**Inspection and searchlight quadcopter**

**Who needs it and why**
- Fire brigades and survey crews who must look at damaged buildings, map them in 3D, light them at night, speak to people and check the air, all in one flight.

**What it is**
- A battery quadcopter with a 3D laser scanner, an aimed searchlight, a loudspeaker and a gas monitor.

**Goals**
- 20 minutes in the air with all units on.
- Take-off mass of 18 kg at most, with a spare payload of 0.5 kg on board as well.
- The spare payload bolts on with four M4 screws on 40 × 30 mm and plugs into a 12 mm push-pull socket.
- Holds its place in wind of 10 m/s.
- The scanner sweeps without stopping, so that one pass covers what lies ahead and below.
- The searchlight's source gives at least 25,000 lm. It aims from level to straight down and up to 120° to either side, and stays steady while the craft moves.

**Handling**
- Takes off from a square of 1.5 m.
- Folds by hand, without tools, to a width of 650 mm at most.
- The battery is changed in under a minute, without tools, and can't go in the wrong way round.
- Lands on hard ground at 0.5 m/s without damage.

**Environment**
- Flies in rain, by day and night. Travels in a car and is handled with gloves.

**Volume and cost**
- 120 a year.
- A premium tool: reliability and service come before price, but costly tooling won't pay back.
- Processes and suppliers are open.

**Design reasoning**

**What the brief asks in numbers**

The craft with its leads comes to 17.9 kg (17.5 + 0.4), or 176 N. Holding station in gusts calls for about twice that in thrust, so each rotor must give 90 N. A touchdown at 0.5 m/s brings ½ × 17.9 × 0.5² = 2.2 J.

**Lift and energy**

1. *Rotors.* Four 622 mm propellers stand on a 1,000 mm motor diagonal, a square of 707 mm. The craft spans 707 + 622 = 1,329 mm, with 85 mm between neighbouring discs. Each disc has 0.30 m², so hover takes 337 W per rotor in theory, and about 2.7 kW from the battery at half efficiency. Propellers of 500 mm would raise that to 3.4 kW, and 20 minutes with all units on would then use 95% of the pack chosen below.

2. *Battery.* Scanner, light and other units add about 0.43 kW. Twenty minutes take 3.13 kW × ⅓ h = 1.04 kWh. A 44.4 V, 30 Ah pack holds 1.33 kWh. Hover draws 61 A, and the pack gives 90 A continuously.

3. *Motors.* These are bought outrunners of 1.5 N m rated and 2.9 N m peak, driving directly. I estimate 1.46 N m in hover with the spare payload. That is close to the rating and must be measured. At 90 N the torque doubles to 2.9 N m, the motor's whole peak, and one that burns out drops the craft. So a stronger motor must be chosen from winding temperatures on a thrust stand, at some cost in mass. The model below has neither this motor nor the changes in the check yet, and motors, mass, the light's aim and a missing anti-collision light hold up its release.

**Arms that fold past each other**

4. *Two levels.* All arms swing sideways by 120°, the front pair backward and the rear pair forward. At one height they would cross beside the body, so the rear arms sit 94 mm higher. Their motors hang underneath, which brings the rear discs to within 23 mm of the front discs' height. Folded, the rotor axes lie 223 mm off the centreline, and the width over the blades is about 555 mm.

5. *Tube.* Each arm is a 30 × 27 mm carbon tube. At the sleeve's rivet holes the moment is 90 N × 270 mm = 24.3 N m. With the holes taken off, the section modulus is 745 mm³, so the stress is 33 MPa before the holes' local rise.

6. *Joint.* Full thrust puts 90 N × 310 mm = 27.9 N m on the folding face. The face's edge lies 18 mm from its middle, so hinge and lock together must pull with 1.55 kN. A plain latch pin would need play and would rattle. I use a lever that goes 3° past dead centre, with a sprung catch, and an eccentric steel pin that takes up wear.

**A frame round the battery**

7. *Two decks.* The pack is 84 mm high and stands 2 mm over the lower deck. The decks are 92 mm apart, with bent side channels between them. A pack under the belly would take the searchlight's place. The decks are 1.9 mm aluminium: carbon plate is lighter, but aluminium takes pressed-in nuts. Mass is the price, as the check shows.

8. *Root loads.* Each milled root is dowelled and bolted between a deck and a tie plate. The rear roots are also bolted to 9.5 mm longerons under the deck, which lead their moment into the side channels.

9. *Battery change.* The pack slides in from the rear until a pawl snaps up behind it. Blind grooves in the pack stop it from going in backward. The anti-spark plug is also the isolator.

**Landing without hitting the scanner**

10. Carbon struts lean 15° to skids 340 mm apart. Foam sleeves give 9 mm before a tee meets the ground. If their force rises evenly, the peak is 2 × (2.2 + 1.6 J) / 9 mm = 850 N, or 425 N per leg when one skid lands first. But 9 mm is four fifths of the foam's thickness, where foam stiffens steeply, so the true peak has to be worked out from its force curve. The sweeping scanner stands about 45 mm above the ground, 9 mm less as the foam gives.

**One drive for four axes**

11. Scanner sweep and the light's pan, roll and tilt share one direct-drive unit of 0.25 N m rated and 0.55 N m peak. Geared servos would be lighter, but their backlash shows in the beam: 1° is 0.9 m at 50 m.
   - *Sweep:* about 1 kg, 10 mm out of balance, at 2 g, needs 0.20 N m.
   - *Pan, roll, tilt:* at most about 1.2 kg, 10 mm out, at 2 g, needs 0.24 N m.
   - *Bearings:* two 6803 bearings sit 28 mm apart. The scanner's 20 N at 2 g acts 70 mm ahead of the front one, which puts about 50 N on the rear bearing and 70 N on the front one.

12. The scanner turns without end, so it has a slip ring. The light turns 150° each way and its leads simply twist in the hollow shafts. It hangs on silicone balls, with two safety screws in case they tear.

13. *Lamp heat.* The array is rated at 30,000 lm and 300 W. At half the fan's free flow (27 m³/h) the air warms by 33 K. A vapour chamber spreads the heat over 23 thin fins.

**Leads**

- Each arm's power and CAN leads run inside its tube as a coil with 70 mm to give; the fold takes 53 mm. Rounded nylon rings keep them off the metal.
- Motor feeds have no fuse, because a blown one would drop the craft. Lamp, payload converter and the craft's own supplies are fused.
- Each underslung unit has its own socket in the lower deck.

**Making 120 a year**

- *Laser-cut sheet:* decks, plates, panels and gaskets. Flat outlines, bent only for the side channels; dowel holes are reamed or drilled afterwards.
- *Milled aluminium:* roots, sleeves, levers, pods and strut sockets. Pockets have corner radii for the cutter.
- *Turned:* drive housings, caps, shafts and steel pins. Seats that must be concentric are cut in one chucking.
- *Sintered nylon:* shells, tray, tees and gimbal arms. No tooling, so bosses and cable ways come free.
- *Vacuum-formed ABS:* the cover, on one raised tool, with leaning walls.
- *Bought:* motors, controllers, battery, lidar, cameras, LED array, fan, carbon tubes, blades and bearings.

**Assembly and service**

1. Build each arm from root to blades, and set its lock pin.
2. Build the four drives, then scanner and searchlight.
3. Fit electronics, side channels, longerons and rear arms to the upper deck.
4. Fit tray, end shells and front arms to the lower deck, then set the upper deck on it.
5. Plug in the leads, and bolt on belly plate and legs.
6. Hang scanner and searchlight, close the cover, slide in the battery, then fit its pawl and plug it in.

Two side panels give access to the electronics with the cover on.

**Check against the brief**

| Target | Verdict |
|---|---|
| 20 minutes | To be tested; the sum leaves 22% of the pack |
| 18 kg with spare payload | Missed: 18.4 kg. Without it 17.9 kg; with it, scanner or searchlight must come off. Stronger motors add to both figures, as longer struts would, and 0.1 kg more uses up the limit even without the payload. To carry all, decks and belly plate must become carbon with bonded-in nuts, and a smaller pack must save the rest; its size has to be worked out against the 20 minutes, and the electronics' cooling tested on a carbon deck |
| Payload interface | Met: four M4 nuts on 40 × 30 mm, 12 mm push-pull socket. The socket lies between the outer two screws, so the payload needs a cut-out for the plug |
| Wind of 10 m/s | To be tested; thrust is twice the weight |
| Endless scanner sweep | Met: a slip ring and no stops. The axis dips 30°, so level ahead lies 30° off it and straight down 60°, both within the open 90° before the scanner's housing |
| 25,000 lm | Not shown yet: the source is rated at 30,000 lm, but may lose only a sixth of that when hot. Measure it at working heat; if it falls short, the lamp needs a stronger array or more cooling |
| Light's aim | Travel met: 90° down, 150° each way. Missed dead ahead: the scanner stands in the beam until it points about 28° down. Struts also cast shadows sideways. A level beam ahead needs the lamp below the scanner, on longer and heavier struts; would the buyer accept turning the craft to aim past scanner and struts? |
| Steady beam | To be tested |
| 1.5 m square | Met: 1,329 mm |
| Folded width of 650 mm, no tools | Met: about 555 mm |
| Battery change | One way round, no tools: met. Under a minute: to be tested |
| Landing at 0.5 m/s | To be tested |
| Rain | To be tested. The cover's openings and the lamp's glass are sealed, but the boards' varnish isn't in the model yet and must be added, and battery bay, gimbal and the lamp's air ducts are open, so I claim no IP rating |
| Day and night | Missed by night: EU rules ask for a green flashing light and US rules for a flashing anti-collision light; the model lacks both and must get them |
| Travel in a car | Folded, it is about 555 mm wide, 470 mm high and, with its levers open, 545 mm long; the buyer must say what the car takes |
| Gloved hands | To be tested; the levers' catches offer a finger only 10 mm |
| 120 a year, premium cost | Tooling kept to one forming tool; not costed |

The LED board should run about 49 K over ambient, an estimate to be tested; it dims when hot.

design.py (build123d, millimetres) builds the pieces and their assembly, and ends with product, the parts list, where each made piece names the folder of its shop programs. Its other words: bodies: what moves as one, the first standing still; joins: how the copies of a body hold; joints: a tree, each at 0 in the pose drawn; stops: copies that meet at the end of a range; springs: their two ends; cables: drawn only; order: each copy with the way it comes from, and how far; show: about six seconds of the product at work; yearly: how many are made in a year; spec: the ratings, loads, sizes and flows of such a product; drives: what moves each axis; tools: tool points with their payload; balances: it walks, flies, swims or balances. Part 1 of 5:

FILE: design.py
"""Inspection quadcopter with 3D scanner, searchlight, loudspeaker and gas monitor.

Sizes are in the craft's own frame: x toward the nose, y to its left, z up from the skids.
"""

import functools
import math

from build123d import *


# ---- Layout
MOTOR_DIAGONAL = 1000
ARM_ANGLE = 49  # from the long axis, in plan
ARM_LENGTH = 310  # folding face to rotor axis
PROP_ANGLE = 37
FOLD = 120
LEVER_LIFT = 35

# ---- Body: nose x, nose half width, shoulder x, half width
BODY_FRONT = (167, 56, 112, 100)
BODY_REAR = (156, 68, 112, 100)
DECK = 1.9
LOWER_TOP, UPPER_TOP = 238, 332
BELLY_GAP = 15
LOWER_Z, UPPER_Z = LOWER_TOP - DECK, UPPER_TOP - DECK
BELLY_TOP = LOWER_Z - BELLY_GAP
BELLY_Z = BELLY_TOP - DECK
BAY = UPPER_Z - LOWER_TOP
WALL = 2  # of the sintered shells and the formed cover
PANEL_HALF, PANEL_T, PANEL_R, PANEL_FLANGE = 92, 1.52, 1.9, 17
FLANGE_Y = 89.5
PANEL_TOP_X = (-80, -27, 27, 80)  # the rear two screws go into the longeron, the front two into nuts
LONGERON_T, LONGERON_W, LONGERON_LOBE = 9.53, 13, 5.5
LONGERON_Z = UPPER_Z - PANEL_T - LONGERON_T
PANEL_POST_X = (-80, 0, 80)
REAR_POSTS = [(-120, -78), (-120, 78)]
NOSE_BOSSES = [(x, s * y) for x, y in ((97, 95), (162, 54)) for s in (-1, 1)]
TAIL_BOSSES = [(x, s * y) for x, y in ((-97, 95), (-144, 71.6)) for s in (-1, 1)]
UPPER_GROMMETS = [(93, -50), (93, 50), (-62, -66), (-62, 66)]
LARGE_GROMMET, SMALL_GROMMET = (25, 19, 31), (12, 8, 16)  # hole, bore, flange; the large one lets an XT60 plug through
PORT_Y, PORT_D, PORT_HOLE, PORT_L, PORT_ELBOW = 74.5, 12, 15, 12, 29  # each underslung unit plugs into the lower deck from below
PORTS = LIGHT_PORT, SPEAKER_PORT, SCANNER_PORT, PAYLOAD_PORT = [(-90, PORT_Y), (-21, PORT_Y), (21, PORT_Y), (0, -PORT_Y)]
PAYLOAD_Y = -63
PAYLOAD_HOLES = [(x, PAYLOAD_Y + y) for x in (-20, 20) for y in (-15, 15)]  # M4
LOWER_WHIP, UPPER_WHIP, WHIP_L, WHIP_STUD, WHIP_SEAL = (0, PORT_Y), (-150, 0), 70, (6, 7), 1.3  # the radio's antennas
LOWER_WINDOWS = [(x, length, 108) for x, length in ((-138, 18), (-90, 60), (-22, 56), (43, 54))]  # x, length, width; tray and battery cover them
BELLY_WINDOWS, UPPER_WINDOWS = [(-17, 56, 64), (108, 84, 96), (-141, 14, 104)], [(-86, 20, 80), (-12, 110, 70), (145, 34, 40)]
FACE_W, FACE_H, FACE_T = 110, 75, 0.91  # front plate
FACE_Z = LOWER_TOP + FACE_H / 2
FACE_HOLES = [(u, v) for u in (-48, 48) for v in (-31, 31)]
CAMERA_HOLES = [(-19, 0), (19, 0)]

# ---- Cover: height, then the outline as for the body
COVER_ROWS = [(329, 208, 46, 130, 112), (388, 198, 40, 127, 108.5), (400, 193, 37, 120, 96)]
COVER_R, COVER_BLEND = 20, 8
COVER_TOP = COVER_ROWS[-1][0]
NOTCH_L, NOTCH_GAP, ROOT_SEAL_X, ROOT_SEAL_L, ROOT_SEAL_T = 70, 2.2, -33, 15, 3  # a foam collar shuts the notch round each rear arm
LUG_Y, LUG_INSET = 24, 10  # the cover's screws, from its rim
HATCH_X, HATCH_Z, HATCH_W, HATCH_H, HATCH_T = -5, 358, 208, 46, 0.91
STRIP_X, STRIP_PITCH, HATCH_OPENING = 97, 34, (176, 30, 8)
HATCH_HOLES = [(u, v) for u in (-STRIP_X, STRIP_X) for v in (-STRIP_PITCH / 2, STRIP_PITCH / 2)]
GASKET_T, GASKET_SEATED, GASKET_W = 1.5, 1.1, 11  # foam under all that is screwed to the cover
COLLAR_D, COLLAR_HOLE, STOP_D, STOP_T, STOP_HOLE = 4.6, 5.2, 6, 1, 6.6  # the screws clamp on these, not on the foam
WINDOW_Z, WINDOW_W, WINDOW_H, WINDOW_R, WINDOW_T, WINDOW_SUNK = 363, 54, 38, 4, 2, 5.5
GNSS_X, GNSS_D, GNSS_H = 147, 48, 36
GNSS_HOLES = [(0, -15), (0, 15)]
GAS_X, GAS_L, GAS_W, GAS_H, GAS_LID = -8, 160, 104, 47.5, 1.21
GAS_BOSSES = [(u, v) for u in (-74, 0, 74) for v in (-46, 46)]
GAS_PORT, GAS_PORT_D, GNSS_PORT_D = (-61, 0), 10, 8
SENSORS_X, PUMP_X, AIR_Y, AIR_Z, HOSE_D, HOSE_BORE, HOSE_L = -7, 62, 8, 24.5, 5, 3, 15  # the sampled air's line, over the case's floor

# ---- Battery and avionics
BATTERY_L, BATTERY_W, BATTERY_H = 236, 124, 84
BATTERY_Z = LOWER_TOP + 2
BUFFER_T, BUFFER_SEATED = 6, 4.4
RAIL_H, RAIL_FLARE, FLARE_L, LIP_START = 12.5, 2.5, 14, 20
TRAY_BOSSES = [(x, y) for x in (-136, 75) for y in (-66, 66)]
PAWL_L, PAWL_DROP, PAWL_W, PAWL_HUB, PAWL_RISE, PAWL_TRAVEL = 30, 5.5, 22, 5, 12, 14  # its pivot lies behind and below the pack's edge; the last two are angles
PAWL_PIVOT_L, PAWL_BORE, PAWL_FLOOR, TRIGGER_HALF, TRIGGER_L = 30, 5.3, -10, 3, 26
PAWL_SPRINGS = [(17, y, PAWL_FLOOR) for y in (-5.5, 5.5)]
PLUG_Z, PLUG_HOLES, HOOD_H, HOOD_LEAN = 256, [(0, -12), (0, 12)], 11, 30
BOARD_X, BOARD_L, BOARD_W, BOARD_T, BOARD_R, BOARD_HOLE, STANDOFF = -20, 120, 90, 2, 4, 3.2, 8
BOARD_HOLES = [(u, v) for u in (-55, 55) for v in (-40, 40)]
BOARD_ARM_PLUGS = [(40, -30), (40, 30), (-40, -30), (-40, 30)]
BOARD_INLET, INLET_HOLE, BULLET = [(-9, -36), (9, -36)], 4.4, (10, 6, 10)  # the bullet sockets' outside, bore and height
BOARD_OUTLETS = {"light": (-6, 38), "payloads": (25, 38), "24 V": (53, -12), "5 V": (53, 12)}
XT60, XT30, PLUG_GRIP = (15.6, 8.2, 9), (10.2, 5.2, 7), 7  # sockets: length, width, height
XT60_PINS, XT30_PINS = (7.2, 4.5), (5, 1.8)  # pitch, hole
FUSE_PINS, FUSE_HOLE = [(u, v) for u in (-19.5, -9.6) for v in (1.7, -1.7)], 1.8  # of a mini blade fuse's holder, from its outlet
CONTROLLER_X, RADIO_X, RADAR_X, CONVERTER_X = 82, 145, 182, -160
SIDE_BOX = (15, 66)
BOX_HOLES = [(-25, 0), (25, 0)]
RADAR_HOLES = [(0, -16), (0, 16)]

# ---- Folding joint: x along the arm from the folding face, y toward the lever
ROOT_L, ROOT_W, ROOT_H, ROOT_BORE = 70, 34, 42, 28
ROOT_HOLES = [(u, v) for u in (-48, -65) for v in (-12.5, 12.5)]
ROOT_DOWELS, DOWEL_D, DOWEL_L = [(-56.5, -12.5), (-56.5, 12.5)], 3, 8  # they aim the arm on its deck
TIE_T = 2.66
ROOT_THREAD, ROOT_POCKETS, ROOT_POCKET_DEPTH = 9, [(-67, -4, 15), (-42, -4, 28)], 5.5  # from, to, width
PIN_LEAD, TUBE_LEAD = 0.3, 0.5  # chamfers at the mouths
PIN_Y, KNUCKLE_R, KNUCKLE_H, PIN_D, EAR_BORE = -27, 7, 24, 6, 9
BUSH_L, EAR_BUSH_L, THRUST_D, THRUST_T, SHIM_T = 10, 8, 12, 1.5, 1
DISC_SPRING, DISC_CONE = (12.5, 6.2, 0.7), 0.07  # two nested ones press the knuckle with 1300 N: it takes 2 N m to swing an arm
FORK = KNUCKLE_H + 2 * THRUST_T
PIVOT_X, PIVOT_Y, PIVOT_D, LUG_H = -6, 25, 4, 15.6
LOCK_X, LOCK_D, LOCK_SEAT, LOCK_THROW = 18, 5, 6, 0.4  # the lock pin is an eccentric, turned until the lever shuts hard
LOCK_DRAW, OVER_CENTRE, LOCK_NOTCH = 0.03, 3, (6.8, 2.4)  # the shut lever's stretch and its angle past dead centre; its notch's width and corner
LUG_X, LUG_TOP, SET_SCREW_L = 9, 30, 5
SLEEVE_BLOCK, SLEEVE_L, SLEEVE_H, SLEEVE_CHAMFER, SLEEVE_NOSE, TUBE_STOP = 27, 50, 36, 5, 33.8, 6
LEVER_L, LEVER_W, LEVER_TAIL_W, LEVER_GAP = 98, 30, 20, 16
LEVER_BACK, LEVER_FACE, LEVER_TAIL = 8.8, -7.5, -2.5  # from the pivot
LEVER_TAPER, LEVER_BORE = (38, 88), PIVOT_D + 0.03
LEVER_POCKETS, POCKET_R = [(-20, 40, LEVER_GAP, 6.3), (28, 63, 15, 1.4), (50, 78, 15, -1.7)], 5  # from, to, width, floor
CATCH_W, CATCH_TRAVEL, CATCH_GRIP, CATCH_SLOT = 14.5, 4, 10, (17.1, 6.35, 3)  # its slot in the sleeve's lug: from y, width, depth
CATCH_PINS, CATCH_PIN_L, CATCH_SPRING_Y = [(41, -3.5), (50, -3.5)], 24, -4.6
SPRING_WIRE, SPRING_D, SPRING_COILS, SPRING_FREE, SPRING_FITTED = 0.5, 5, 10, 21, 15  # of the levers' catches and the battery's pawl
GUIDE_BORE = 24  # rounded nylon rings keep the leads off the metal
TUBE_D, TUBE_BORE = 30, 27
SLEEVE_BORE, POD_BORE, BUSH_SEAT = TUBE_D + 0.1, TUBE_D + 0.05, PIN_D + 2  # glued, clamped, pressed
RIVET_HOLE, SLEEVE_RIVET_X = 4.1, 40  # rivets clock sleeve and pod on the jig-drilled tube

# ---- Motor pod: x along the arm from the rotor axis
POD_D, POD_DRUM, POD_ROOM, POD_FLOOR, POD_BOTTOM = 72, 70.6, 67, 3, -14
NECK, NECK_END, NECK_STEP, NECK_CHAMFER, POD_TUBE_STOP, POD_RIVET_X = 34, -82, -40, 6, -44, -58
POD_TOP, CHAMFER_END = NECK / 2, NECK_STEP - 2
EAR_Y, EAR_H, SLIT, SLIT_END = 24.5, 12, 1.5, -52
POD_CLAMP_HOLES = [(u, v) for u in (-77, -66) for v in (-20.5, 20.5)]
POD_LEAD_X, POD_LEAD_D, POD_VENT, LEAD_WAY, LID_THREAD = -24, 9, 16, 25, 7.5
POD_WINDOW, POD_DRAIN = (24, 12), (4.76, 1)  # the motor draws its air through the floor
LID_T, LID_FIN = 1.6, 2.4
MOTOR_D, MOTOR_LIP, MOTOR_H, MOTOR_SHAFT = 69, 72, 31, 10
MOTOR_BEARINGS = (2, 16)
HUB_D, HUB_T, HUB_END_R, BLADE_PIVOT, BLADE_ROOT, HUB_CAP = 32, 6.3, 8, 24, 5.7, 2.28
BLADE_WASHER, BLADE_FLOAT, WAVE_SEAT = (16, 5.3, 1), 0.3, (11, 0.5)  # the float is what travel the wave washer has left
HUB_BOSS = BLADE_ROOT + 2 * BLADE_WASHER[2] + BLADE_FLOAT
HUB_FOOT, HUB_RECESS, SHOULDER_HOLE, SHOULDER_SUNK = 3.5, 39, 5.1, 1.7  # the pivots bear in hub and cap alike
HUB_BORE, BLADE_SHANK = MOTOR_SHAFT + 0.03, 18
BLADE_ROWS = [(42, 18, 0, 5.7, 0), (55, 29, 14, 5, 5), (72, 42, 23, 4.6, 10), (110, 42, 20, 4.2, 10), (150, 38, 17, 3.6, 8), (228, 27, 13, 2.6, 3),
              (290, 17, 11, 1.8, 0), (304, 13, 10, 1.4, -0.5), (309, 9, 10, 1.2, -1), (311, 4, 10, 0.9, -1)]  # radius, chord, pitch angle, thickness, set-back

# ---- Landing gear
SKID_Y, SKID_D, SKID_BORE, SKID_L = 170, 20, 17, 400
FOAM_D, FOAM_BORE, FOAM_L, FOAM_X = 42, 19, 100, 150
STRUT_X, STRUT_D, STRUT_BORE, STRUT_LEAN, STRUT_FROM, STRUT_TO = 50, 25, 22, 15, 13, 215
SOCKET_W, SOCKET_DEPTH, SOCKET_NOSE, SOCKET_INNER_Y = 29, 30, 21.5, 72
SOCKET_BORE, SOCKET_SCREW, SOCKET_SEAT, SOCKET_THREAD = STRUT_D + 0.05, (16, -20), 7, 8  # the clamp screw's seat and thread, from the slit
TONGUE_POCKET = (26, 10, 10)  # length, height, depth
TEE_D, TEE_STRUT_SCREW, TEE_EAR = 24, (-18, 43), 6  # the foam has 9 mm of stroke before a tee meets the ground

# ---- Direct-drive unit of scanner and gimbal: z from the housing's front face
DRIVE_D, DRIVE_L, DRIVE_FRONT, DRIVE_STUB, DRIVE_LINK = 54, 36.5, 6, 7, 5.5
DRIVE_BEARING, PRELOAD_SPRING = (17, 26, 5), (25.6, 21.4, 1.4)  # the rear outer ring slides, and a wave spring presses it with 40 N
DRIVE_STACK_Z, DRIVE_BOARD_Z, DRIVE_CAP_Z, DRIVE_CAP_FLANGE = 10.5, 25, 29, 1.5
DRIVE_PILOT, CAP_SCREW_Z, CAP_THREAD, HOUSING_POCKET, CAP_POCKET = 51, 32, 4.5, 4.8, (38.5, 8.5, 70, 5.5)  # the pockets' circle, width, angle and depth
DRIVE_BORE, LINK_PILOT, LINK_BORE, FOOT_BORE, SHAFT_THREAD = 8, 17.1, 7.4, 5.5, 8
SHAFT_SLOT, PRESSURE_D, PRESSURE_T, PRESSURE_SEAT = 3.18, 19.5, 1.21, 20  # a nylon link has three dogs in the shaft's end, and a steel ring under its screws
DRIVE_PORT, DRIVE_WINDOW, DRIVE_SOCKET, FAN_SOCKET, LEAD_GRIP = 19.5, (15, 6), (12.5, 3.8, 6), (6.8, 3.2, 4.7), 2
DRIVE_BOARD_D, DRIVE_BOARD_BORE, DRIVE_BOARD_T = 50.8, 22, 1.6
MAGNET_D, MAGNET_L, ENCODER_R = 33, 4, 18.6  # the encoder chip lies beside the magnet's rim, in 55 to 180 mT
STATOR_D, STATOR_STACK, STATOR_BORE, STATOR_RIM, STATOR_SLOTS, ROTOR_BORE, ROTOR_POLES = 50, 8, 35, 1.6, 18, 26, 20

# ---- Scanner: x along the sweep axis from the puck's centre, y along the puck
PUCK_X, PUCK_Z, SWEEP_DIP = 207, 116, 30
PUCK_D, PUCK_H, PUCK_BASE, PUCK_LID = 103, 76, 18, 6
DISC_R, DISC_T, DISC_POCKET, DISC_FLAT = 53, 8, (98, 6.5), 26
FOOT_X, FOOT_T, FOOT_SCREW, FOOT_THREAD = -61.5, 8, 18, 8
FOOT_GROOVE = (28, 4, 4.5)  # length, width, depth; the lidar's lead is bedded in it with silicone
DISC_SCREWS = [(FOOT_X + FOOT_T / 2, side * FOOT_SCREW) for side in (-1, 1)]
SCANNER_GAP = 12  # the scanner is bolted fast, and its inertial sensor takes out the frame's shaking
SCANNER_TOP = BELLY_Z - SCANNER_GAP - DECK
SCANNER_WALL, SCANNER_REAR, SCANNER_FRONT, SCANNER_HALF = 2.5, 62, 165, 58
SCANNER_MOUNTS = [(x, s * y) for x, y in ((70, 66), (156, 56)) for s in (-1, 1)]
SCANNER_BOSSES = [(67.5, -52.5), (67.5, 52.5)]
SCANNER_EARS, SCANNER_EAR_R, SCANNER_EAR_T = [((x, s * y), s * angle) for x, y, angle in ((141.5, 56.5, 76.5), (169.5, 24, 0)) for s in (-1, 1)], 4.5, 3
SCANNER_LEAD = (45, 184)  # y and z of its grommet
FISHEYE, FISHEYE_RIM, LENS_RIM_T, MONO_X = (92, 166), 36, 3.5, 92

# ---- Searchlight
PAN_X, TILT_X, LIGHT_Z = -90, -52, 116
PAN_RANGE, ROLL_RANGE, TILT_RANGE = 152, 27, (-32, 92)  # to the stops; the controller stays 2 degrees short of them
PAN_STOP_R, ROLL_STOP, TILT_STOP_R, TILT_PEG_D = 33, (29, 34, 5), 27, 6  # the roll lug's radii and half angle
DAMPER_D, DAMPER_L, DAMPER_THREAD = 22, 26, 5
GIMBAL_TOP = BELLY_Z - DAMPER_L
LIGHT_DAMPERS = [(x, s * y) for x, y in ((-63, 63.5), (-138, 69)) for s in (-1, 1)]  # the front pair bears three quarters of the weight, and is three times as stiff
LIGHT_CATCHES, CATCH_HOLE, SAFETY_L = [(-114, -69), (-114, 69)], 11, 34  # safety screws catch the unit if its dampers tear
YOKE_BACK, YOKE_BAR, YOKE_ARM, YOKE_H = -121, 14, 13.5, 34
ROLL_COVER_D, ROLL_COLLAR, ROLL_END = 68, 12.5, -182
HARNESS_Z, HARNESS_X, HARNESS_HOLE = GIMBAL_TOP - DRIVE_LINK - 15, ROLL_END + 10, 9  # the leads' way from pan to roll
HEAD_W, HEAD_H, HEAD_R, HEAD_REAR, HEAD_JOINT, HEAD_FRONT, HEAD_SIDE = 86, 76, 12, -48, 34, 50, 3  # x from the tilt axis
IDLE_Y = HEAD_W / 2 + 2.2  # the face of the idle pivot's boss
IDLE_BUSH_Y = IDLE_Y + 8.5
BEZEL_HOLES = [(u, v) for u in (-22, 22) for v in (-33, 33)]
BEZEL_FLANGE, BEZEL_RING, BEZEL_GROOVE, BEZEL_MOUTH = 7, 70, (54, 66), 46
SINK_W, SINK_H, CHAMBER_T, SINK_BASE = 79, 56, 3, 2.5  # a vapour chamber spreads the heat over the roots of the fins
SINK_FINS, FIRST_FIN, FIN_T, FIN_PITCH, FIN_L = 23, 32.5, 0.45, 1.15, 40
SINK_HOLES, SINK_PORT, SINK_PORT_D = [(u, v) for u in (-36, 36) for v in (-23, 23)], (3.5, 18), 5  # the leads are bedded in the port with silicone
LED_D, LED_T, PAD_T, OPTIC_D, OPTIC_L = 46, 1.5, 0.2, 43, 7.1
GLASS_D, GLASS_T, GLASS_SEAT = 50, 2, 50.3
SEAL_CORD, SEAL_SEATED = 3, 2.4
GLASS_Z = PAD_T + LED_T + OPTIC_L + SEAL_SEATED
FAN_Y, FAN_PITCH, FAN_T, FAN_SPOT = 17, 32, 28, 0.5
INLET_X, INLET_L, INLET_Y, INLET_W, DUCT_WALL, LOUVRES = 18.5, 19, 19.75, 26, 1.5, 3  # over the roots of the fins
FAN_X = HEAD_REAR + WALL + 1
FAN_SCREWS = [(FAN_Y - FAN_PITCH / 2, -FAN_PITCH / 2), (FAN_Y + FAN_PITCH / 2, FAN_PITCH / 2)]

# ---- Loudspeaker
SPEAKER_X, SPEAKER_Z, SPEAKER_D, SPEAKER_H, CHEEK_Y, CHEEK_T, GRILLE_T = 27, 183, 58, 28, 33, 5, 0.91
SPEAKER_HOLES = [(SPEAKER_X, -20), (SPEAKER_X, 20)]
SERVO_HOLES, HORN_Z, HORN_T = (-19.2, 8.6), 11.2, 2.6

PITCH = {2.5: 0.45, 3: 0.5, 4: 0.7, 5: 0.8}
CLEARANCE = {2.2: 2.5, 2.5: 2.9, 2.9: 3.3, 3: 3.4, 4: 4.5, 6: 6.4, 12: 12.3}
COUNTERBORE, SEAT = {2.5: 5, 3: 6.5}, 3  # and the depth or floor of a head's seat
PILOT = {2.2: 1.7, 2.9: 2.3}
CLINCH_NUTS = {3: (4.2, 6.3, 1.5), 4: (5.4, 7.9, 2)}  # hole, body, height
CLINCH_HOLE = CLINCH_NUTS[4][0]
PRESS, RUNNING = 0.02, 0.03  # interference of dowel pins and plugs; play of turned pins
DOWEL_HOLES = (DOWEL_D + RUNNING, 3.2)  # in a deck: the reamed one locates an arm's root, and the drilled one only clocks it
DRIVER_SLOT = (1, 1.5)  # width, depth
UP, DOWN = (Align.CENTER, Align.CENTER, Align.MIN), (Align.CENTER, Align.CENTER, Align.MAX)


def sin(degrees):
    return math.sin(math.radians(degrees))


def cos(degrees):
    return math.cos(math.radians(degrees))


def polar(radius, angle, centre=(0, 0)):
    return centre[0] + radius * cos(angle), centre[1] + radius * sin(angle)


def circle_of(diameter, count, first=0):
    return [polar(diameter / 2, first + 360 * k / count) for k in range(count)]


def spot(place, x=0, y=0, z=0):
    """Where a point of a placed frame lies."""
    return tuple((place * Pos(x, y, z)).position)


def way(place, x=0, y=0, z=0):
    """Where a direction of a placed frame points."""
    return tuple((Vector(spot(place, x, y, z)) - place.position).normalized())


def facing(origin, z_dir, x_dir):
    return Plane(origin, x_dir, z_dir).location


MOTOR_HOLES = circle_of(30, 4, 45)
HUB_HOLES = circle_of(23, 4, 45)
LID_HOLES = circle_of(62, 4, 45)
DRIVE_HOLES = circle_of(40, 3, 90)
SHAFT_HOLES, SHAFT_DOGS = circle_of(12.5, 3), (3, 60)  # the dogs' number and first angle
FISHEYE_HOLES = circle_of(29, 4, 45)
DRIVE_PHASES = [polar(21, angle) for angle in (304, 316, 328)]  # where the motor's leads meet its board
PUCK_HOLES = circle_of(88, 4, 45)
ROLL_COVER_HOLES = circle_of(62.4, 3, 0)
STAND = Rot(0, 0, -90)  # the craft stands with its nose toward -y
FLIP = Rot(180, 0, 0)
TO_X, TO_BACK = facing((0, 0, 0), (1, 0, 0), (0, 1, 0)), facing((0, 0, 0), (-1, 0, 0), (0, 1, 0))
TO_LEFT, TO_RIGHT = facing((0, 0, 0), (0, 1, 0), (1, 0, 0)), facing((0, 0, 0), (0, -1, 0), (1, 0, 0))

# The four arms: front right, front left, rear right, rear left. The rear ones lie higher and carry their motors underneath.
CORNERS = [(1, -1), (1, 1), (-1, -1), (-1, 1)]
ARM_NAMES = ["front right", "front left", "rear right", "rear left"]
HANDS = [-fore * side for fore, side in CORNERS]  # 1: the rotor turns anticlockwise, and the lever lies left of the arm
ROTOR_XY = MOTOR_DIAGONAL / 2 * cos(45)
AXES = [Pos(fore * ROTOR_XY, side * ROTOR_XY, (LOWER_TOP if fore > 0 else UPPER_TOP) + ROOT_H / 2) * Rot(0, 0, side * (90 - fore * (90 - ARM_ANGLE))) for fore, side in CORNERS]
PODS = [axis * (Location() if fore > 0 else FLIP) for axis, (fore, _) in zip(AXES, CORNERS)]
FACES = [axis * Pos(-ARM_LENGTH, 0, 0) for axis in AXES]
FOLDS = [face * (Location() if hand > 0 else FLIP) for face, hand in zip(FACES, HANDS)]
HINGES = [face * Pos(0, hand * PIN_Y, 0) for face, hand in zip(FACES, HANDS)]
PIVOTS = [fold * Pos(PIVOT_X, PIVOT_Y, 0) for fold in FOLDS]
LOCK = Pos(LOCK_X, PIVOT_Y - LOCK_THROW, 0)
CATCH_SPRING = Pos(LEVER_POCKETS[-1][1] - SPRING_FITTED, CATCH_SPRING_Y, 0) * TO_X
GUIDES = [Pos(x, 0, 0) * TO_X for x in (-ROOT_L, -TUBE_STOP - 0.2, 0)]
RIVETS = [[turn * Pos(x, 0, z) for turn in (Location(), FLIP)] for x, z in ((SLEEVE_RIVET_X, SLEEVE_NOSE / 2), (ARM_LENGTH + POD_RIVET_X, NECK / 2))]
MOTORS = [pod * Pos(0, 0, POD_TOP) for pod in PODS]
BELLS = [Pos(*motor.position) * Rot(0, 0, hand * PROP_ANGLE) * (Location() if fore > 0 else FLIP) for motor, hand, (fore, _) in zip(MOTORS, HANDS, CORNERS)]
HUBS = [bell * Pos(0, 0, MOTOR_H) for bell in BELLS]
BLADE_SEATS = [hub * Rot(0, 0, turn) * Pos(BLADE_PIVOT, 0, HUB_T) for hub in HUBS for turn in (0, 180)]
BLADES = [seat * Pos(0, 0, (HUB_BOSS + BLADE_FLOAT) / 2) * (Location() if k < 4 else FLIP) for k, seat in enumerate(BLADE_SEATS)]
ROOT_SCREWS = [spot(face, u, v)[:2] for face in FACES for u, v in ROOT_HOLES]
FRONT_ROOT_SCREWS, REAR_ROOT_SCREWS = ROOT_SCREWS[:8], ROOT_SCREWS[8:]
FRONT_DOWELS, REAR_DOWELS = ([spot(face, u, v)[:2] for face in pair for u, v in ROOT_DOWELS] for pair in (FACES[:2], FACES[2:]))

SKIDS = [Pos(0, side * SKID_Y, FOAM_D / 2) for side in (-1, 1)]
TEES = [Pos(x, side * SKID_Y, FOAM_D / 2) * Rot(0, 0, 90 - 90 * side) * Rot(STRUT_LEAN, 0, 0) for side in (-1, 1) for x in (-STRUT_X, STRUT_X)]
TEE_SCREW = Pos(TEE_EAR, *TEE_STRUT_SCREW) * TO_X
SOCKETS = [tee * Pos(0, 0, STRUT_TO) for tee in TEES]
PANEL_POSTS = [(x, s * FLANGE_Y) for s in (-1, 1) for x in PANEL_POST_X]
PANEL_TOPS = [(x, s * FLANGE_Y) for s in (-1, 1) for x in PANEL_TOP_X]
SOCKET_OUTER = [(x, s * FLANGE_Y) for s in (-1, 1) for x in (-STRUT_X, STRUT_X)]
SOCKET_INNER = [(x, s * SOCKET_INNER_Y) for s in (-1, 1) for x in (-STRUT_X, STRUT_X)]
SPACERS = FRONT_ROOT_SCREWS + PANEL_POSTS + REAR_POSTS
LEG_SCREWS = SOCKET_OUTER + SOCKET_INNER
BELLY_SCREWS = SPACERS + LEG_SCREWS
DECK_NUTS = SOCKET_INNER + REAR_POSTS
PANELS = [Rot(0, 0, 90 - 90 * side) * Pos(0, BODY_FRONT[3], LOWER_TOP) for side in (-1, 1)]
PANEL_FOOT_X = (*PANEL_POST_X, -STRUT_X, STRUT_X)
PANEL_HOLES = [(x, PANEL_T) for x in PANEL_FOOT_X] + [(x, BAY - PANEL_T) for x in PANEL_TOP_X]
PANEL_NUTS = [Pos(x, 0, LOWER_TOP + PANEL_T) for x in PANEL_FOOT_X] + [Pos(x, 0, UPPER_Z - PANEL_T) * FLIP for x in PANEL_TOP_X[2:]]
LONGERON_TAPS = [(x, FLANGE_Y) for x in PANEL_TOP_X[:2]]
INNER_ROOT_SCREW, *LONGERON_HOLES = sorted(REAR_ROOT_SCREWS[4:], key=lambda point: point[1])  # of the left rear root
BELLY_NUTS = SPEAKER_HOLES + LIGHT_CATCHES + PAYLOAD_HOLES
FACE = Pos(BODY_FRONT[0], 0, FACE_Z) * TO_X
PAWL = Pos(-BODY_REAR[0] - PAWL_L, 0, BATTERY_Z - PAWL_DROP)
PAWL_PIVOT = PAWL * Pos(0, -PAWL_PIVOT_L / 2, 0) * TO_LEFT
TAIL_SLANT = math.degrees(math.atan2(BODY_REAR[3] - BODY_REAR[1], BODY_REAR[0] - BODY_REAR[2]))
PLUG = facing((-(BODY_REAR[0] + BODY_REAR[2]) / 2, -(BODY_REAR[1] + BODY_REAR[3]) / 2, PLUG_Z), (-sin(TAIL_SLANT), -cos(TAIL_SLANT), 0), (0, 0, 1))
BOARD = Pos(BOARD_X, 0, UPPER_TOP + STANDOFF)
ARM_SOCKETS = [BOARD * Pos(u, v, BOARD_T) * Rot(0, 0, math.copysign(90, u)) for u, v in BOARD_ARM_PLUGS]
OUTLET_SOCKETS = [BOARD * Pos(u, v, BOARD_T) * Rot(0, 0, 90 if name.endswith("V") else 0) for name, (u, v) in BOARD_OUTLETS.items()]
RADIO, CONVERTER = (Pos(x, 0, UPPER_TOP) * Rot(0, 0, 90) for x in (RADIO_X, CONVERTER_X))
WHIPS = [(Pos(*LOWER_WHIP, LOWER_Z) * FLIP, DECK), (Pos(*UPPER_WHIP, COVER_TOP + WHIP_SEAL), WALL + WHIP_SEAL)]
LED_DRIVER, CAN_HUB = (Pos(SIDE_BOX[0], side * SIDE_BOX[1], UPPER_TOP) for side in (1, -1))
RADAR = Pos(RADAR_X, 0, UPPER_TOP)
AVIONICS_SCREWS = [spot(box, u, v)[:2] for box, holes in ((RADIO, BOX_HOLES), (CONVERTER, BOX_HOLES), (LED_DRIVER, BOX_HOLES), (CAN_HUB, BOX_HOLES), (RADAR, RADAR_HOLES), (BOARD, BOARD_HOLES))
                   for u, v in holes]
COVER_RISE = COVER_ROWS[1][0] - COVER_ROWS[0][0]
NOSE_LEAN, SIDE_LEAN = ((COVER_ROWS[0][k] - COVER_ROWS[1][k]) / COVER_RISE for k in (1, 4))
WINDOW = facing((COVER_ROWS[0][1] - NOSE_LEAN * (WINDOW_Z - COVER_ROWS[0][0]), 0, WINDOW_Z), (1, 0, NOSE_LEAN), (0, 1, 0))
HATCHES = [facing((HATCH_X, s * (COVER_ROWS[0][4] - SIDE_LEAN * (HATCH_Z - COVER_ROWS[0][0])), HATCH_Z), (0, s, SIDE_LEAN), (1, 0, 0)) for s in (-1, 1)]
_, RIM_NOSE, RIM_NOSE_HALF, RIM_SHOULDER, RIM_HALF = COVER_ROWS[0]
RIM_SLANT = math.degrees(math.atan2(RIM_NOSE - RIM_SHOULDER, RIM_HALF - RIM_NOSE_HALF))
LUGS = [Pos(x, side * y, UPPER_TOP) * Rot(0, 0, side * angle) * Pos(-LUG_INSET, 0, 0)
        for x, y, angle in ((-RIM_NOSE, LUG_Y, 180), (RIM_NOSE, LUG_Y, 0), ((RIM_NOSE + RIM_SHOULDER) / 2, (RIM_NOSE_HALF + RIM_HALF) / 2, RIM_SLANT)) for side in (-1, 1)]
COVER_SCREWS = [spot(lug)[:2] for lug in LUGS]
GAS_SEAT, GNSS_SEAT, ON_GASKET = Pos(GAS_X, 0, COVER_TOP), Pos(GNSS_X, 0, COVER_TOP), Pos(0, 0, GASKET_SEATED)
GAS, GNSS = GAS_SEAT * ON_GASKET, GNSS_SEAT * ON_GASKET
COVER_NOTCHES, NOTCH_W = [face * Pos(-20, 0, ROOT_H / 2 + NOTCH_GAP) for face in FACES[2:]], ROOT_W + 2 * NOTCH_GAP
COVER_HOLES = [(GAS_SEAT, GAS_BOSSES, CLEARANCE[2.9]), (GAS_SEAT, [GAS_PORT], GAS_PORT_D), (GNSS_SEAT, GNSS_HOLES, CLEARANCE[3]), (GNSS_SEAT, [(0, 0)], GNSS_PORT_D),
               (Pos(0, 0, COVER_TOP), [UPPER_WHIP], CLEARANCE[WHIP_STUD[0]])]

SWEEP = Pos(PUCK_X, 0, PUCK_Z) * Rot(0, SWEEP_DIP, 0)
PUCK = SWEEP * Pos(0, -PUCK_H / 2, 0) * TO_LEFT
FOOT = SWEEP * Pos(FOOT_X, 0, 0) * TO_X
HEAD = Pos(TILT_X, 0, LIGHT_Z)
ROLL_X = YOKE_BACK - DRIVE_LINK
YOKE_Y = HEAD_W / 2 - HEAD_SIDE + DRIVE_LINK
TUNNEL, TUNNEL_BEND = (8.4, 4.4), 9  # the yoke's cable way
TUNNEL_IN, TUNNEL_Y = YOKE_BAR - 3.4, 3.4 - YOKE_Y - YOKE_ARM
DRIVES = [SWEEP * Pos(FOOT_X - DRIVE_LINK, 0, 0) * TO_BACK, Pos(PAN_X, 0, GIMBAL_TOP), Pos(ROLL_X, 0, LIGHT_Z) * TO_BACK, HEAD * Pos(0, HEAD_SIDE - HEAD_W / 2, 0) * TO_LEFT * Rot(0, 0, 240)]  # sweep, pan, roll, tilt
DRIVE_SEATS = [SCANNER_WALL, DECK, HEAD_SIDE, HEAD_SIDE]  # the walls that the four housings are screwed to
CAP_SCREWS = [Rot(0, 0, angle) * Pos(DRIVE_D / 2, 0, CAP_SCREW_Z) * TO_X for angle in (90, 210, 330)]
SUPPLY_SEAT, FAN_SEAT = (Pos(side * DRIVE_PORT, 0, DRIVE_BOARD_Z + DRIVE_BOARD_T) * Rot(0, 0, 90) for side in (-1, 1))
PAN_STOP = (PAN_X + PAN_STOP_R, 0)
BEZEL = HEAD * Pos(HEAD_JOINT, 0, 0) * TO_X
FISHEYES = [Pos(FISHEYE[0], side * SCANNER_HALF, FISHEYE[1]) * turn for side, turn in ((-1, TO_RIGHT), (1, TO_LEFT))]
CHIN_SLOPE = 16
CHIN = Pos(SCANNER_REAR, 0, 140) * Rot(0, CHIN_SLOPE, 0)
COMPUTER = Pos(SCANNER_REAR + SCANNER_WALL, 0, 172) * TO_X
MONO = CHIN * Pos(MONO_X - SCANNER_REAR, 0, 0) * FLIP
SPEAKER = Pos(SPEAKER_X, 0, SPEAKER_Z)
SERVO = SPEAKER * Pos(0, CHEEK_Y + CHEEK_T + 2.5, 0) * TO_RIGHT


# ---- Features that many pieces share. Each works at the active locations of the active builder.

def hole(diameter, depth):
    Cylinder(diameter / 2, depth, align=DOWN, mode=Mode.SUBTRACT)


def tapped(size, depth, drilled=None):
    hole(size, depth)
    hole(size - PITCH[size], drilled or depth + 3 * PITCH[size])


def lead_in(diameter, size):
    Cone(diameter / 2 - size, diameter / 2 + size, 2 * size, align=DOWN, mode=Mode.SUBTRACT)


def spring_peg(length):
    Cone(SPRING_D / 2 - SPRING_WIRE - 0.2, 1.4, length, align=UP)


def driver_slot():
    Box(DRIVER_SLOT[0], 20, DRIVER_SLOT[1], align=DOWN, mode=Mode.SUBTRACT)


def cut_circles(points, diameter):
    with Locations(*points):
        Circle(diameter / 2, mode=Mode.SUBTRACT)


def outline(points, mode=Mode.ADD):
    area = sum(a[0] * b[1] - b[0] * a[1] for a, b in zip(points, points[1:] + points[:1]))
    Polygon(*(points if area > 0 else points[::-1]), align=None, mode=mode)


def symmetric(side):
    """An outline from its half on one side of the sketch's x axis."""
    outline(side + [(x, -y) for x, y in reversed(side)])


def corners(sketch, *points):
    """The sketch's vertices nearest to these points."""
    return [min(sketch.vertices(), key=lambda v: math.dist((v.X, v.Y), point)) for point in points]


def link(a, ra, b, rb):
    """Two circles and their common tangents."""
    heading = math.degrees(math.atan2(b[1] - a[1], b[0] - a[0]))
    spread = math.degrees(math.acos((ra - rb) / math.dist(a, b)))
    outline([polar(ra, heading - spread, a), polar(rb, heading - spread, b), polar(rb, heading + spread, b), polar(ra, heading + spread, a)])
    for centre, radius in ((a, ra), (b, rb)):
        with Locations(centre):
            Circle(radius)


def sector(inner, outer, middle, spread):
    """Part of a ring, so many degrees to either side of middle."""
    outline([(0, 0), *[polar(2 * outer, middle + side * spread) for side in (-1, 0, 1)]])
    Circle(outer, mode=Mode.INTERSECT)
    Circle(inner, mode=Mode.SUBTRACT)


def half_octagon(nose, nose_half, shoulder, half, inset=0):
    slant = math.atan2(half - nose_half, nose - shoulder)
    x, y = shoulder - inset * math.tan(slant / 2), nose_half - inset * math.tan((math.pi / 2 - slant) / 2)
    return [(x, inset - half), (nose - inset, -y), (nose - inset, y), (x, half - inset)]


def octagon(front, rear, inset=0):
    return half_octagon(*front, inset) + [(-x, -y) for x, y in half_octagon(*rear, inset)]


def turned(profile):
    """A solid about z from its half section, as (diameter, z)."""
    with BuildPart() as part:
        with BuildSketch(Plane.XZ):
            outline([(d / 2, z) for d, z in profile])
        revolve(axis=Axis.Z)
    return part.part


def ring(outside, bore, length):
    with BuildPart() as part:
        Cylinder(outside / 2, length, align=UP)
        Cylinder(bore / 2, length, align=UP, mode=Mode.SUBTRACT)
    return part.part


# ---- Body

def cut_windows(windows):
    for x, length, width in windows:
        with Locations((x, 0)):
            RectangleRounded(length, width, 6, mode=Mode.SUBTRACT)


def cut_dowel_holes(points):
    for k, diameter in enumerate(DOWEL_HOLES):
        cut_circles(points[k::2], diameter)


def make_lower_deck():
    with BuildPart() as deck:
        with BuildSketch() as plan:
            outline(octagon(BODY_FRONT, BODY_REAR))
            fillet(plan.vertices(), 3)
            cut_circles([p for p in BELLY_SCREWS if p not in DECK_NUTS], CLEARANCE[4])
            cut_circles(DECK_NUTS, CLINCH_HOLE)
            cut_circles(NOSE_BOSSES + TAIL_BOSSES + TRAY_BOSSES, CLEARANCE[2.9])
            cut_dowel_holes(FRONT_DOWELS)
            cut_circles(PORTS, CLEARANCE[PORT_D])
            cut_circles([LOWER_WHIP], CLEARANCE[WHIP_STUD[0]])
            cut_windows(LOWER_WINDOWS)
            with Locations((-BODY_REAR[0], 0)):  # the pawl's nose swings here
                RectangleRounded(4, PAWL_W + 2, 1, mode=Mode.SUBTRACT)
        extrude(amount=DECK)
    return deck.part


def make_belly_plate():
    with BuildPart() as plate:
        with BuildSketch() as plan:
            outline(octagon(BODY_FRONT, BODY_REAR))
            with Locations(*[(x, s * BODY_FRONT[3]) for x in (-STRUT_X, STRUT_X) for s in (-1, 1)]):
                Rectangle(SOCKET_W + 2, 12, mode=Mode.SUBTRACT)
            fillet(plan.vertices(), 2)
            cut_circles(BELLY_SCREWS + SCANNER_MOUNTS + LIGHT_DAMPERS, CLEARANCE[4])
            cut_circles(BELLY_NUTS, CLINCH_HOLE)
            cut_circles([*PORTS, LOWER_WHIP], PORT_HOLE)
            cut_windows(BELLY_WINDOWS)
            cut_circles([(PAN_X, 0)], DRIVE_D + 12)
            SlotCenterPoint((PAN_X, 36), (PAN_X, 44), 20, mode=Mode.SUBTRACT)  # for the searchlight's leads
        extrude(amount=DECK)
    return plate.part


def make_upper_deck():
    inset = WALL + 1
    with BuildPart() as deck:
        with BuildSketch() as plan:
            outline(octagon(COVER_ROWS[0][1:], COVER_ROWS[0][1:], inset))
            fillet(plan.vertices(), COVER_R - inset)
            cut_circles(REAR_ROOT_SCREWS + PANEL_TOPS, CLEARANCE[4])
            cut_circles(NOSE_BOSSES + TAIL_BOSSES, CLEARANCE[2.9])
            cut_circles(AVIONICS_SCREWS + COVER_SCREWS, CLEARANCE[3])
            cut_dowel_holes(REAR_DOWELS)
            cut_circles(UPPER_GROMMETS, LARGE_GROMMET[0])
            cut_windows(UPPER_WINDOWS)
        extrude(amount=DECK)
    return deck.part


def make_tie_plate():
    """Joins the tops of two arm roots."""
    edge, reach = ROOT_W / 2 - 0.3, 4.7
    left = [spot(FACES[1], u, v)[:2] for u, v in ((ROOT_HOLES[0][0] + reach, -edge), (ROOT_HOLES[0][0] + reach, edge), (-ROOT_L, edge), (-ROOT_L, -edge + 4))]
    with BuildPart() as plate:
        with BuildSketch() as plan:
            symmetric(left)
            fillet(plan.vertices(), 4)
            cut_circles(FRONT_ROOT_SCREWS, CLEARANCE[4])
        extrude(amount=TIE_T)
    return plate.part


def make_side_panel():
    """A channel; its outer face lies on y = 0."""
    with BuildPart() as panel:
        with BuildSketch(Plane.YZ):
            with Locations((-PANEL_FLANGE, BAY / 2)):
                RectangleRounded(2 * PANEL_FLANGE, BAY, PANEL_R + PANEL_T)
                RectangleRounded(2 * (PANEL_FLANGE - PANEL_T), BAY - 2 * PANEL_T, PANEL_R, mode=Mode.SUBTRACT)
                Rectangle(3 * PANEL_FLANGE, 2 * BAY, align=(Align.MAX, Align.CENTER), mode=Mode.SUBTRACT)
        extrude(amount=PANEL_HALF, both=True)
        with Locations(*[(x, FLANGE_Y - BODY_FRONT[3], z) for x, z in PANEL_HOLES]):
            Cylinder(CLINCH_HOLE / 2, 4 * PANEL_T, mode=Mode.SUBTRACT)
    return panel.part


def root_lobes():
    """The left longeron's end, under three screws of the rear arm's root."""
    rear, middle, front = sorted(LONGERON_HOLES)
    outline([rear, middle, front])
    for a, b in ((rear, middle), (middle, front), (front, rear)):
        link(a, LONGERON_LOBE, b, LONGERON_LOBE)


def make_longeron():
    """Leads a rear arm's bending moment forward into the side panel."""
    neck, boss = LONGERON_TAPS[0], TAIL_BOSSES[1]
    with BuildPart() as longeron:
        with BuildSketch():
            root_lobes()
            for a, b in ((max(LONGERON_HOLES), neck), ((boss[0] - 5, boss[1] - 9), neck), LONGERON_TAPS):
                link(a, LONGERON_W / 2, b, LONGERON_W / 2)
            cut_circles([boss], 8.4)
            cut_circles(LONGERON_HOLES, CLEARANCE[4])
            cut_circles(LONGERON_TAPS, 4)
        extrude(amount=LONGERON_T)
    return longeron.part


def make_longeron_shim():
    """Makes up the panel's flange behind its end."""
    with BuildPart() as shim:
        with BuildSketch():
            root_lobes()
            cut_circles(LONGERON_HOLES, CLEARANCE[4])
        extrude(amount=PANEL_T)
    return shim.part


def end_shell(sign, bosses):
    """The wall round one end of the body, with a screw boss at its foot and its head for each of bosses."""
    with BuildPart() as shell:
        with BuildSketch(Plane.XY.offset(LOWER_TOP)):
            for inset, mode in ((0, Mode.ADD), (WALL, Mode.SUBTRACT)):
                with BuildSketch(mode=mode) as plan:
                    outline(octagon(BODY_FRONT, BODY_REAR, inset))
                    fillet(plan.vertices(), 3 - inset)
            with Locations((sign * (PANEL_HALF + 0.3 - 200), 0)):
                Rectangle(400, 300, mode=Mode.SUBTRACT)
        extrude(amount=BAY)
        ends = [Pos(x, y, z) * turn for x, y in bosses for z, turn in ((UPPER_Z, Location()), (LOWER_TOP, FLIP))]
        with Locations(*ends):
            Cylinder(3.5, 12, align=DOWN)
            hole(PILOT[2.9], 10)
    return shell.part


def make_nose_shell():
    with BuildPart() as shell:
        add(end_shell(1, NOSE_BOSSES))
        with Locations(*[face * Pos(-ROOT_L / 2, 0, 0) for face in FACES[:2]]):
            Box(ROOT_L, ROOT_W + 0.8, ROOT_H + 0.8, mode=Mode.SUBTRACT)
        with Locations(FACE):
            Box(76, 46, 3 * WALL, mode=Mode.SUBTRACT)  # behind the front plate
            with Locations(*FACE_HOLES):
                Cylinder(3, 7, align=DOWN)
                hole(PILOT[2.2], 7)
    return shell.part


def make_tail_shell():
    with BuildPart() as shell:
        add(end_shell(-1, TAIL_BOSSES))
        with Locations(*[(x, y, LOWER_TOP + BAY / 2) for x, y in TAIL_BOSSES[2:]]):  # door posts
            Cylinder(3.5, BAY - 24)
        with Locations((-BODY_REAR[0], 0, LOWER_TOP)):  # the battery's doorway
            Box(16, BATTERY_W + 2 * RAIL_FLARE + 1, BATTERY_H + 4, align=UP, mode=Mode.SUBTRACT)
            Box(16, BATTERY_W + 2 * RAIL_FLARE + 4.6, RAIL_H + 0.3, align=UP, mode=Mode.SUBTRACT)
        with Locations((1 - BODY_REAR[0], 0, UPPER_Z)):  # lintel over it
            Box(12, 2 * BODY_REAR[1] - 1, BAY - BATTERY_H - 4, align=(Align.MIN, Align.CENTER, Align.MAX))
        with Locations(PLUG):
            with Locations(*PLUG_HOLES):
                Cylinder(3.5, 9, align=DOWN)
                hole(PILOT[2.9], 9)
            Box(26.6, 14.6, 3 * WALL, mode=Mode.SUBTRACT)
    return shell.part


def make_front_plate():
    with BuildPart() as plate:
        with BuildSketch():
            RectangleRounded(FACE_W, FACE_H, 2)
            cut_circles(FACE_HOLES + CAMERA_HOLES, CLEARANCE[2.2])
            cut_circles([(0, 0)], 8)
        extrude(amount=FACE_T)
    return plate.part


def make_camera_housing():
    with BuildPart() as housing:
        with BuildSketch():
            RectangleRounded(50, 42, 6)
        with BuildSketch(Plane.XY.offset(17)):
            RectangleRounded(44, 38, 6)
        loft()
        fillet(housing.edges().group_by(Axis.Z)[-1], 2)
        Box(28.3, 28.3, 13, align=UP, mode=Mode.SUBTRACT)
        Cylinder(8.2, 17, align=UP, mode=Mode.SUBTRACT)
        with Locations(*[Pos(u, v) * FLIP for u, v in CAMERA_HOLES]):
            hole(PILOT[2.2], 8)
    return housing.part


def make_battery_tray():
    """A floor with a ramp, two flared rails with pointed lips, the front stop and the pawl's fork."""
    rear, front, half, floor = -BODY_REAR[0], BATTERY_L + BUFFER_SEATED - BODY_REAR[0], BATTERY_W / 2 + 0.5, BATTERY_Z - LOWER_TOP
    pawl, edge = Pos(0, 0, -LOWER_TOP) * PAWL, PAWL_L - 0.2
    with BuildPart() as tray:
        with BuildSketch():
            symmetric([(rear, half + RAIL_FLARE + 1.5), (rear + FLARE_L, half + 3), (front + 4, half + 3)])
            with Locations((10, 0)):  # behind this window the floor shields the searchlight's leads
                RectangleRounded(120, BATTERY_W - 24, 10, mode=Mode.SUBTRACT)
        extrude(amount=RAIL_H)
        with BuildSketch(Plane.XY.offset(floor)):
            symmetric([(rear, half + RAIL_FLARE), (rear + FLARE_L, half), (front, half)])
        extrude(amount=RAIL_H, mode=Mode.SUBTRACT)
        for side in (-1, 1):
            for x, size in ((rear + LIP_START, 0.6), (rear + LIP_START + FLARE_L, 4), (front, 4)):
                with BuildSketch(Plane.YZ.offset(x)):
                    with Locations((side * (half + 0.3), RAIL_H - 2)):
                        Rectangle(size, size)
            loft(ruled=True)
        with BuildSketch(Plane.XZ):  # the ramp
            outline([(rear, floor), (rear - 9, -1), (rear - 9, -2.5), (rear - 0.2, -2.5), (rear - 0.2, 0), (rear, 0)])
        extrude(amount=half + RAIL_FLARE, both=True)
        with BuildSketch(Plane(pawl * TO_RIGHT)):  # the fork, whose foot leans on the belly plate's edge
            foot = BELLY_Z - PAWL.position.Z
            outline([(edge, PAWL_DROP), (-2, PAWL_DROP), (-13, 0), (-13, -2), (TRIGGER_HALF, PAWL_FLOOR - 3), (edge, foot)])
            Circle(SHOULDER_HOLE / 2, mode=Mode.SUBTRACT)
        extrude(amount=PAWL_PIVOT_L / 2 - 0.1, both=True)
        with Locations(pawl * Pos(PAWL_L + 1.5, 0, PAWL_FLOOR), pawl * Pos(TRIGGER_HALF, 0, 2 * PAWL_FLOOR)):
            Box(60, PAWL_W + 0.6, 30, align=(Align.MAX, Align.CENTER, Align.MIN), mode=Mode.SUBTRACT)
        with Locations(*[pawl * Pos(*seat) for seat in PAWL_SPRINGS]):
            spring_peg(6)
        with Locations(*TRAY_BOSSES):
            Cylinder(3.4, RAIL_H, align=UP)
            Cylinder(PILOT[2.9] / 2, 10, align=UP, mode=Mode.SUBTRACT)
    return tray.part


def make_battery_buffer():
    """Keeps the battery against its latch with about 20 N."""
    with BuildPart() as buffer:
        with BuildSketch():
            RectangleRounded(30, 8, 2)
        extrude(amount=BUFFER_T)
    return buffer.part


def make_battery_latch():
    """A pawl that the pack rides over. Its nose is an arc about the pivot, so the pack can't turn it; a finger pulls its trigger aft."""
    reach = math.hypot(PAWL_L, PAWL_DROP)
    top, heel = math.degrees(math.asin(PAWL_DROP / reach)) + PAWL_RISE, math.degrees(math.asin(PAWL_FLOOR / reach)) + PAWL_TRAVEL
    with BuildPart() as latch:
        with BuildSketch(Plane.XZ) as side:
            outline([polar(PAWL_HUB, 90 + PAWL_RISE), polar(reach, top), polar(2 * reach, top), polar(2 * reach, heel), polar(reach, heel), (0, -PAWL_HUB)])
            Circle(reach, mode=Mode.INTERSECT)
            Circle(PAWL_HUB)
            RectangleRounded(2 * TRIGGER_HALF, TRIGGER_L, 2.5, align=(Align.CENTER, Align.MAX))
            Circle(PAWL_BORE / 2, mode=Mode.SUBTRACT)
            fillet(corners(side, polar(reach, top)), 1)
        extrude(amount=PAWL_W / 2, both=True)
        with Locations(*PAWL_SPRINGS):
            Cone(SPRING_D / 2 + 1.5, SPRING_D / 2 + 0.3, SPRING_FITTED, align=UP, mode=Mode.SUBTRACT)
    return latch.part

def cover_body(inset):
    with BuildPart() as body:
        for (z, *plan), sink in zip(COVER_ROWS, (0, 0.4 * inset, inset)):
            with BuildSketch(Plane.XY.offset(z - sink)) as section:
                outline(octagon(plan, plan, inset * (0.5 if z == COVER_TOP else 1)))
                fillet(section.vertices(), COVER_R - inset)
        loft(ruled=True)
        fillet([e for e in body.edges() if e.center().Z > COVER_ROWS[1][0] - WALL and abs((e @ 0).Z - (e @ 1).Z) < 0.01], COVER_BLEND - inset)
    return body.part


def make_cover():
    with BuildPart() as cover:
        add(cover_body(0))
        add(cover_body(WALL), mode=Mode.SUBTRACT)
        with BuildSketch(Plane.YZ.offset(WINDOW.position.X)):
            with Locations((0, WINDOW_Z)):
                RectangleRounded(WINDOW_W, WINDOW_H, WINDOW_R)
        extrude(amount=10, both=True, mode=Mode.SUBTRACT)
        with BuildSketch(Plane.XZ):  # behind the service panels
            with Locations((HATCH_X, HATCH_Z)):
                RectangleRounded(*HATCH_OPENING)
        extrude(amount=COVER_ROWS[0][4], both=True, mode=Mode.SUBTRACT)
        with Locations(*[hatch * Pos(u, v) for hatch in HATCHES for u, v in HATCH_HOLES]):
            Cylinder(COLLAR_HOLE / 2, 3 * WALL, mode=Mode.SUBTRACT)
        with Locations(*COVER_NOTCHES):
            Box(NOTCH_L, NOTCH_W, 50, align=DOWN, mode=Mode.SUBTRACT)
        for place, points, diameter in COVER_HOLES:
            with Locations(*[place * Pos(u, v) for u, v in points]):
                hole(diameter, WALL)
    return cover.part


def make_cover_lug():
    """Glued inside the cover's end wall; takes the insert of a cover screw."""
    height = 7
    wall = LUG_INSET - WALL - 0.1 - NOSE_LEAN * (UPPER_TOP - COVER_ROWS[0][0])
    with BuildPart() as lug:
        with BuildSketch(Plane.XZ):
            outline([(-5, 0), (wall, 0), (wall - NOSE_LEAN * height, height), (-5, height)])
        extrude(amount=12, both=True)
        Cylinder(2, height, align=UP, mode=Mode.SUBTRACT)
    return lug.part


def make_screw_strip():
    """Glued behind the cover's side wall; a service panel is screwed down on its two collars."""
    back, collar = 5.5, WALL + 0.05 + GASKET_SEATED
    with BuildPart() as strip:
        with BuildSketch():
            SlotCenterToCenter(STRIP_PITCH, 8, rotation=90)
        extrude(amount=-back)
        with Locations((0, -STRIP_PITCH / 2, collar), (0, STRIP_PITCH / 2, collar)):
            Cylinder(COLLAR_D / 2, collar, align=DOWN)
            hole(PILOT[2.2], collar + back)
    return strip.part


def make_window_frame():
    """Glued behind the cover's nose; the radar window lies in its recess."""
    recess = WINDOW_SUNK - WALL
    with BuildPart() as frame:
        with BuildSketch():
            RectangleRounded(WINDOW_W + 8, WINDOW_H + 7, 4)
            RectangleRounded(WINDOW_W - 7, WINDOW_H - 7, 2, mode=Mode.SUBTRACT)
        extrude(amount=-recess - 1.5)
        with BuildSketch():
            RectangleRounded(WINDOW_W, WINDOW_H, WINDOW_R)
        extrude(amount=-recess, mode=Mode.SUBTRACT)
    return frame.part


def make_service_panel():
    with BuildPart() as panel:
        with BuildSketch():
            RectangleRounded(HATCH_W, HATCH_H, 3)
            cut_circles(HATCH_HOLES, CLEARANCE[2.2])
        extrude(amount=HATCH_T)
    return panel.part


def make_panel_gasket():
    with BuildPart() as gasket:
        with BuildSketch():
            RectangleRounded(HATCH_W, HATCH_H, 3)
            RectangleRounded(*HATCH_OPENING, mode=Mode.SUBTRACT)
            cut_circles(HATCH_HOLES, COLLAR_HOLE)
        extrude(amount=GASKET_T)
    return gasket.part


def make_monitor_gasket():
    with BuildPart() as gasket:
        with BuildSketch():
            RectangleRounded(GAS_L, GAS_W, 6)
            RectangleRounded(GAS_L - 2 * GASKET_W, GAS_W - 2 * GASKET_W, 6, mode=Mode.SUBTRACT)
            cut_circles(GAS_BOSSES, STOP_HOLE)
        extrude(amount=GASKET_T)
    return gasket.part


def make_antenna_gasket():
    with BuildPart() as gasket:
        with BuildSketch():
            Circle(GNSS_D / 2)
            cut_circles([(0, 0)], GNSS_PORT_D)
            cut_circles(GNSS_HOLES, STOP_HOLE)
        extrude(amount=GASKET_T)
    return gasket.part


def make_root_seal():
    """Sits over a rear arm's root, with a tongue in its pocket; z runs along the arm."""
    with BuildPart() as seal:
        with BuildSketch():
            with Locations((0, ROOT_SEAL_T / 2)):
                Rectangle(ROOT_W + 2 * ROOT_SEAL_T, ROOT_H + ROOT_SEAL_T)
            Rectangle(ROOT_W, ROOT_H, mode=Mode.SUBTRACT)
            with Locations((0, ROOT_H / 2)):
                Rectangle(ROOT_POCKETS[1][2], ROOT_POCKET_DEPTH, align=(Align.CENTER, Align.MAX))
        extrude(amount=ROOT_SEAL_L)
    return seal.part
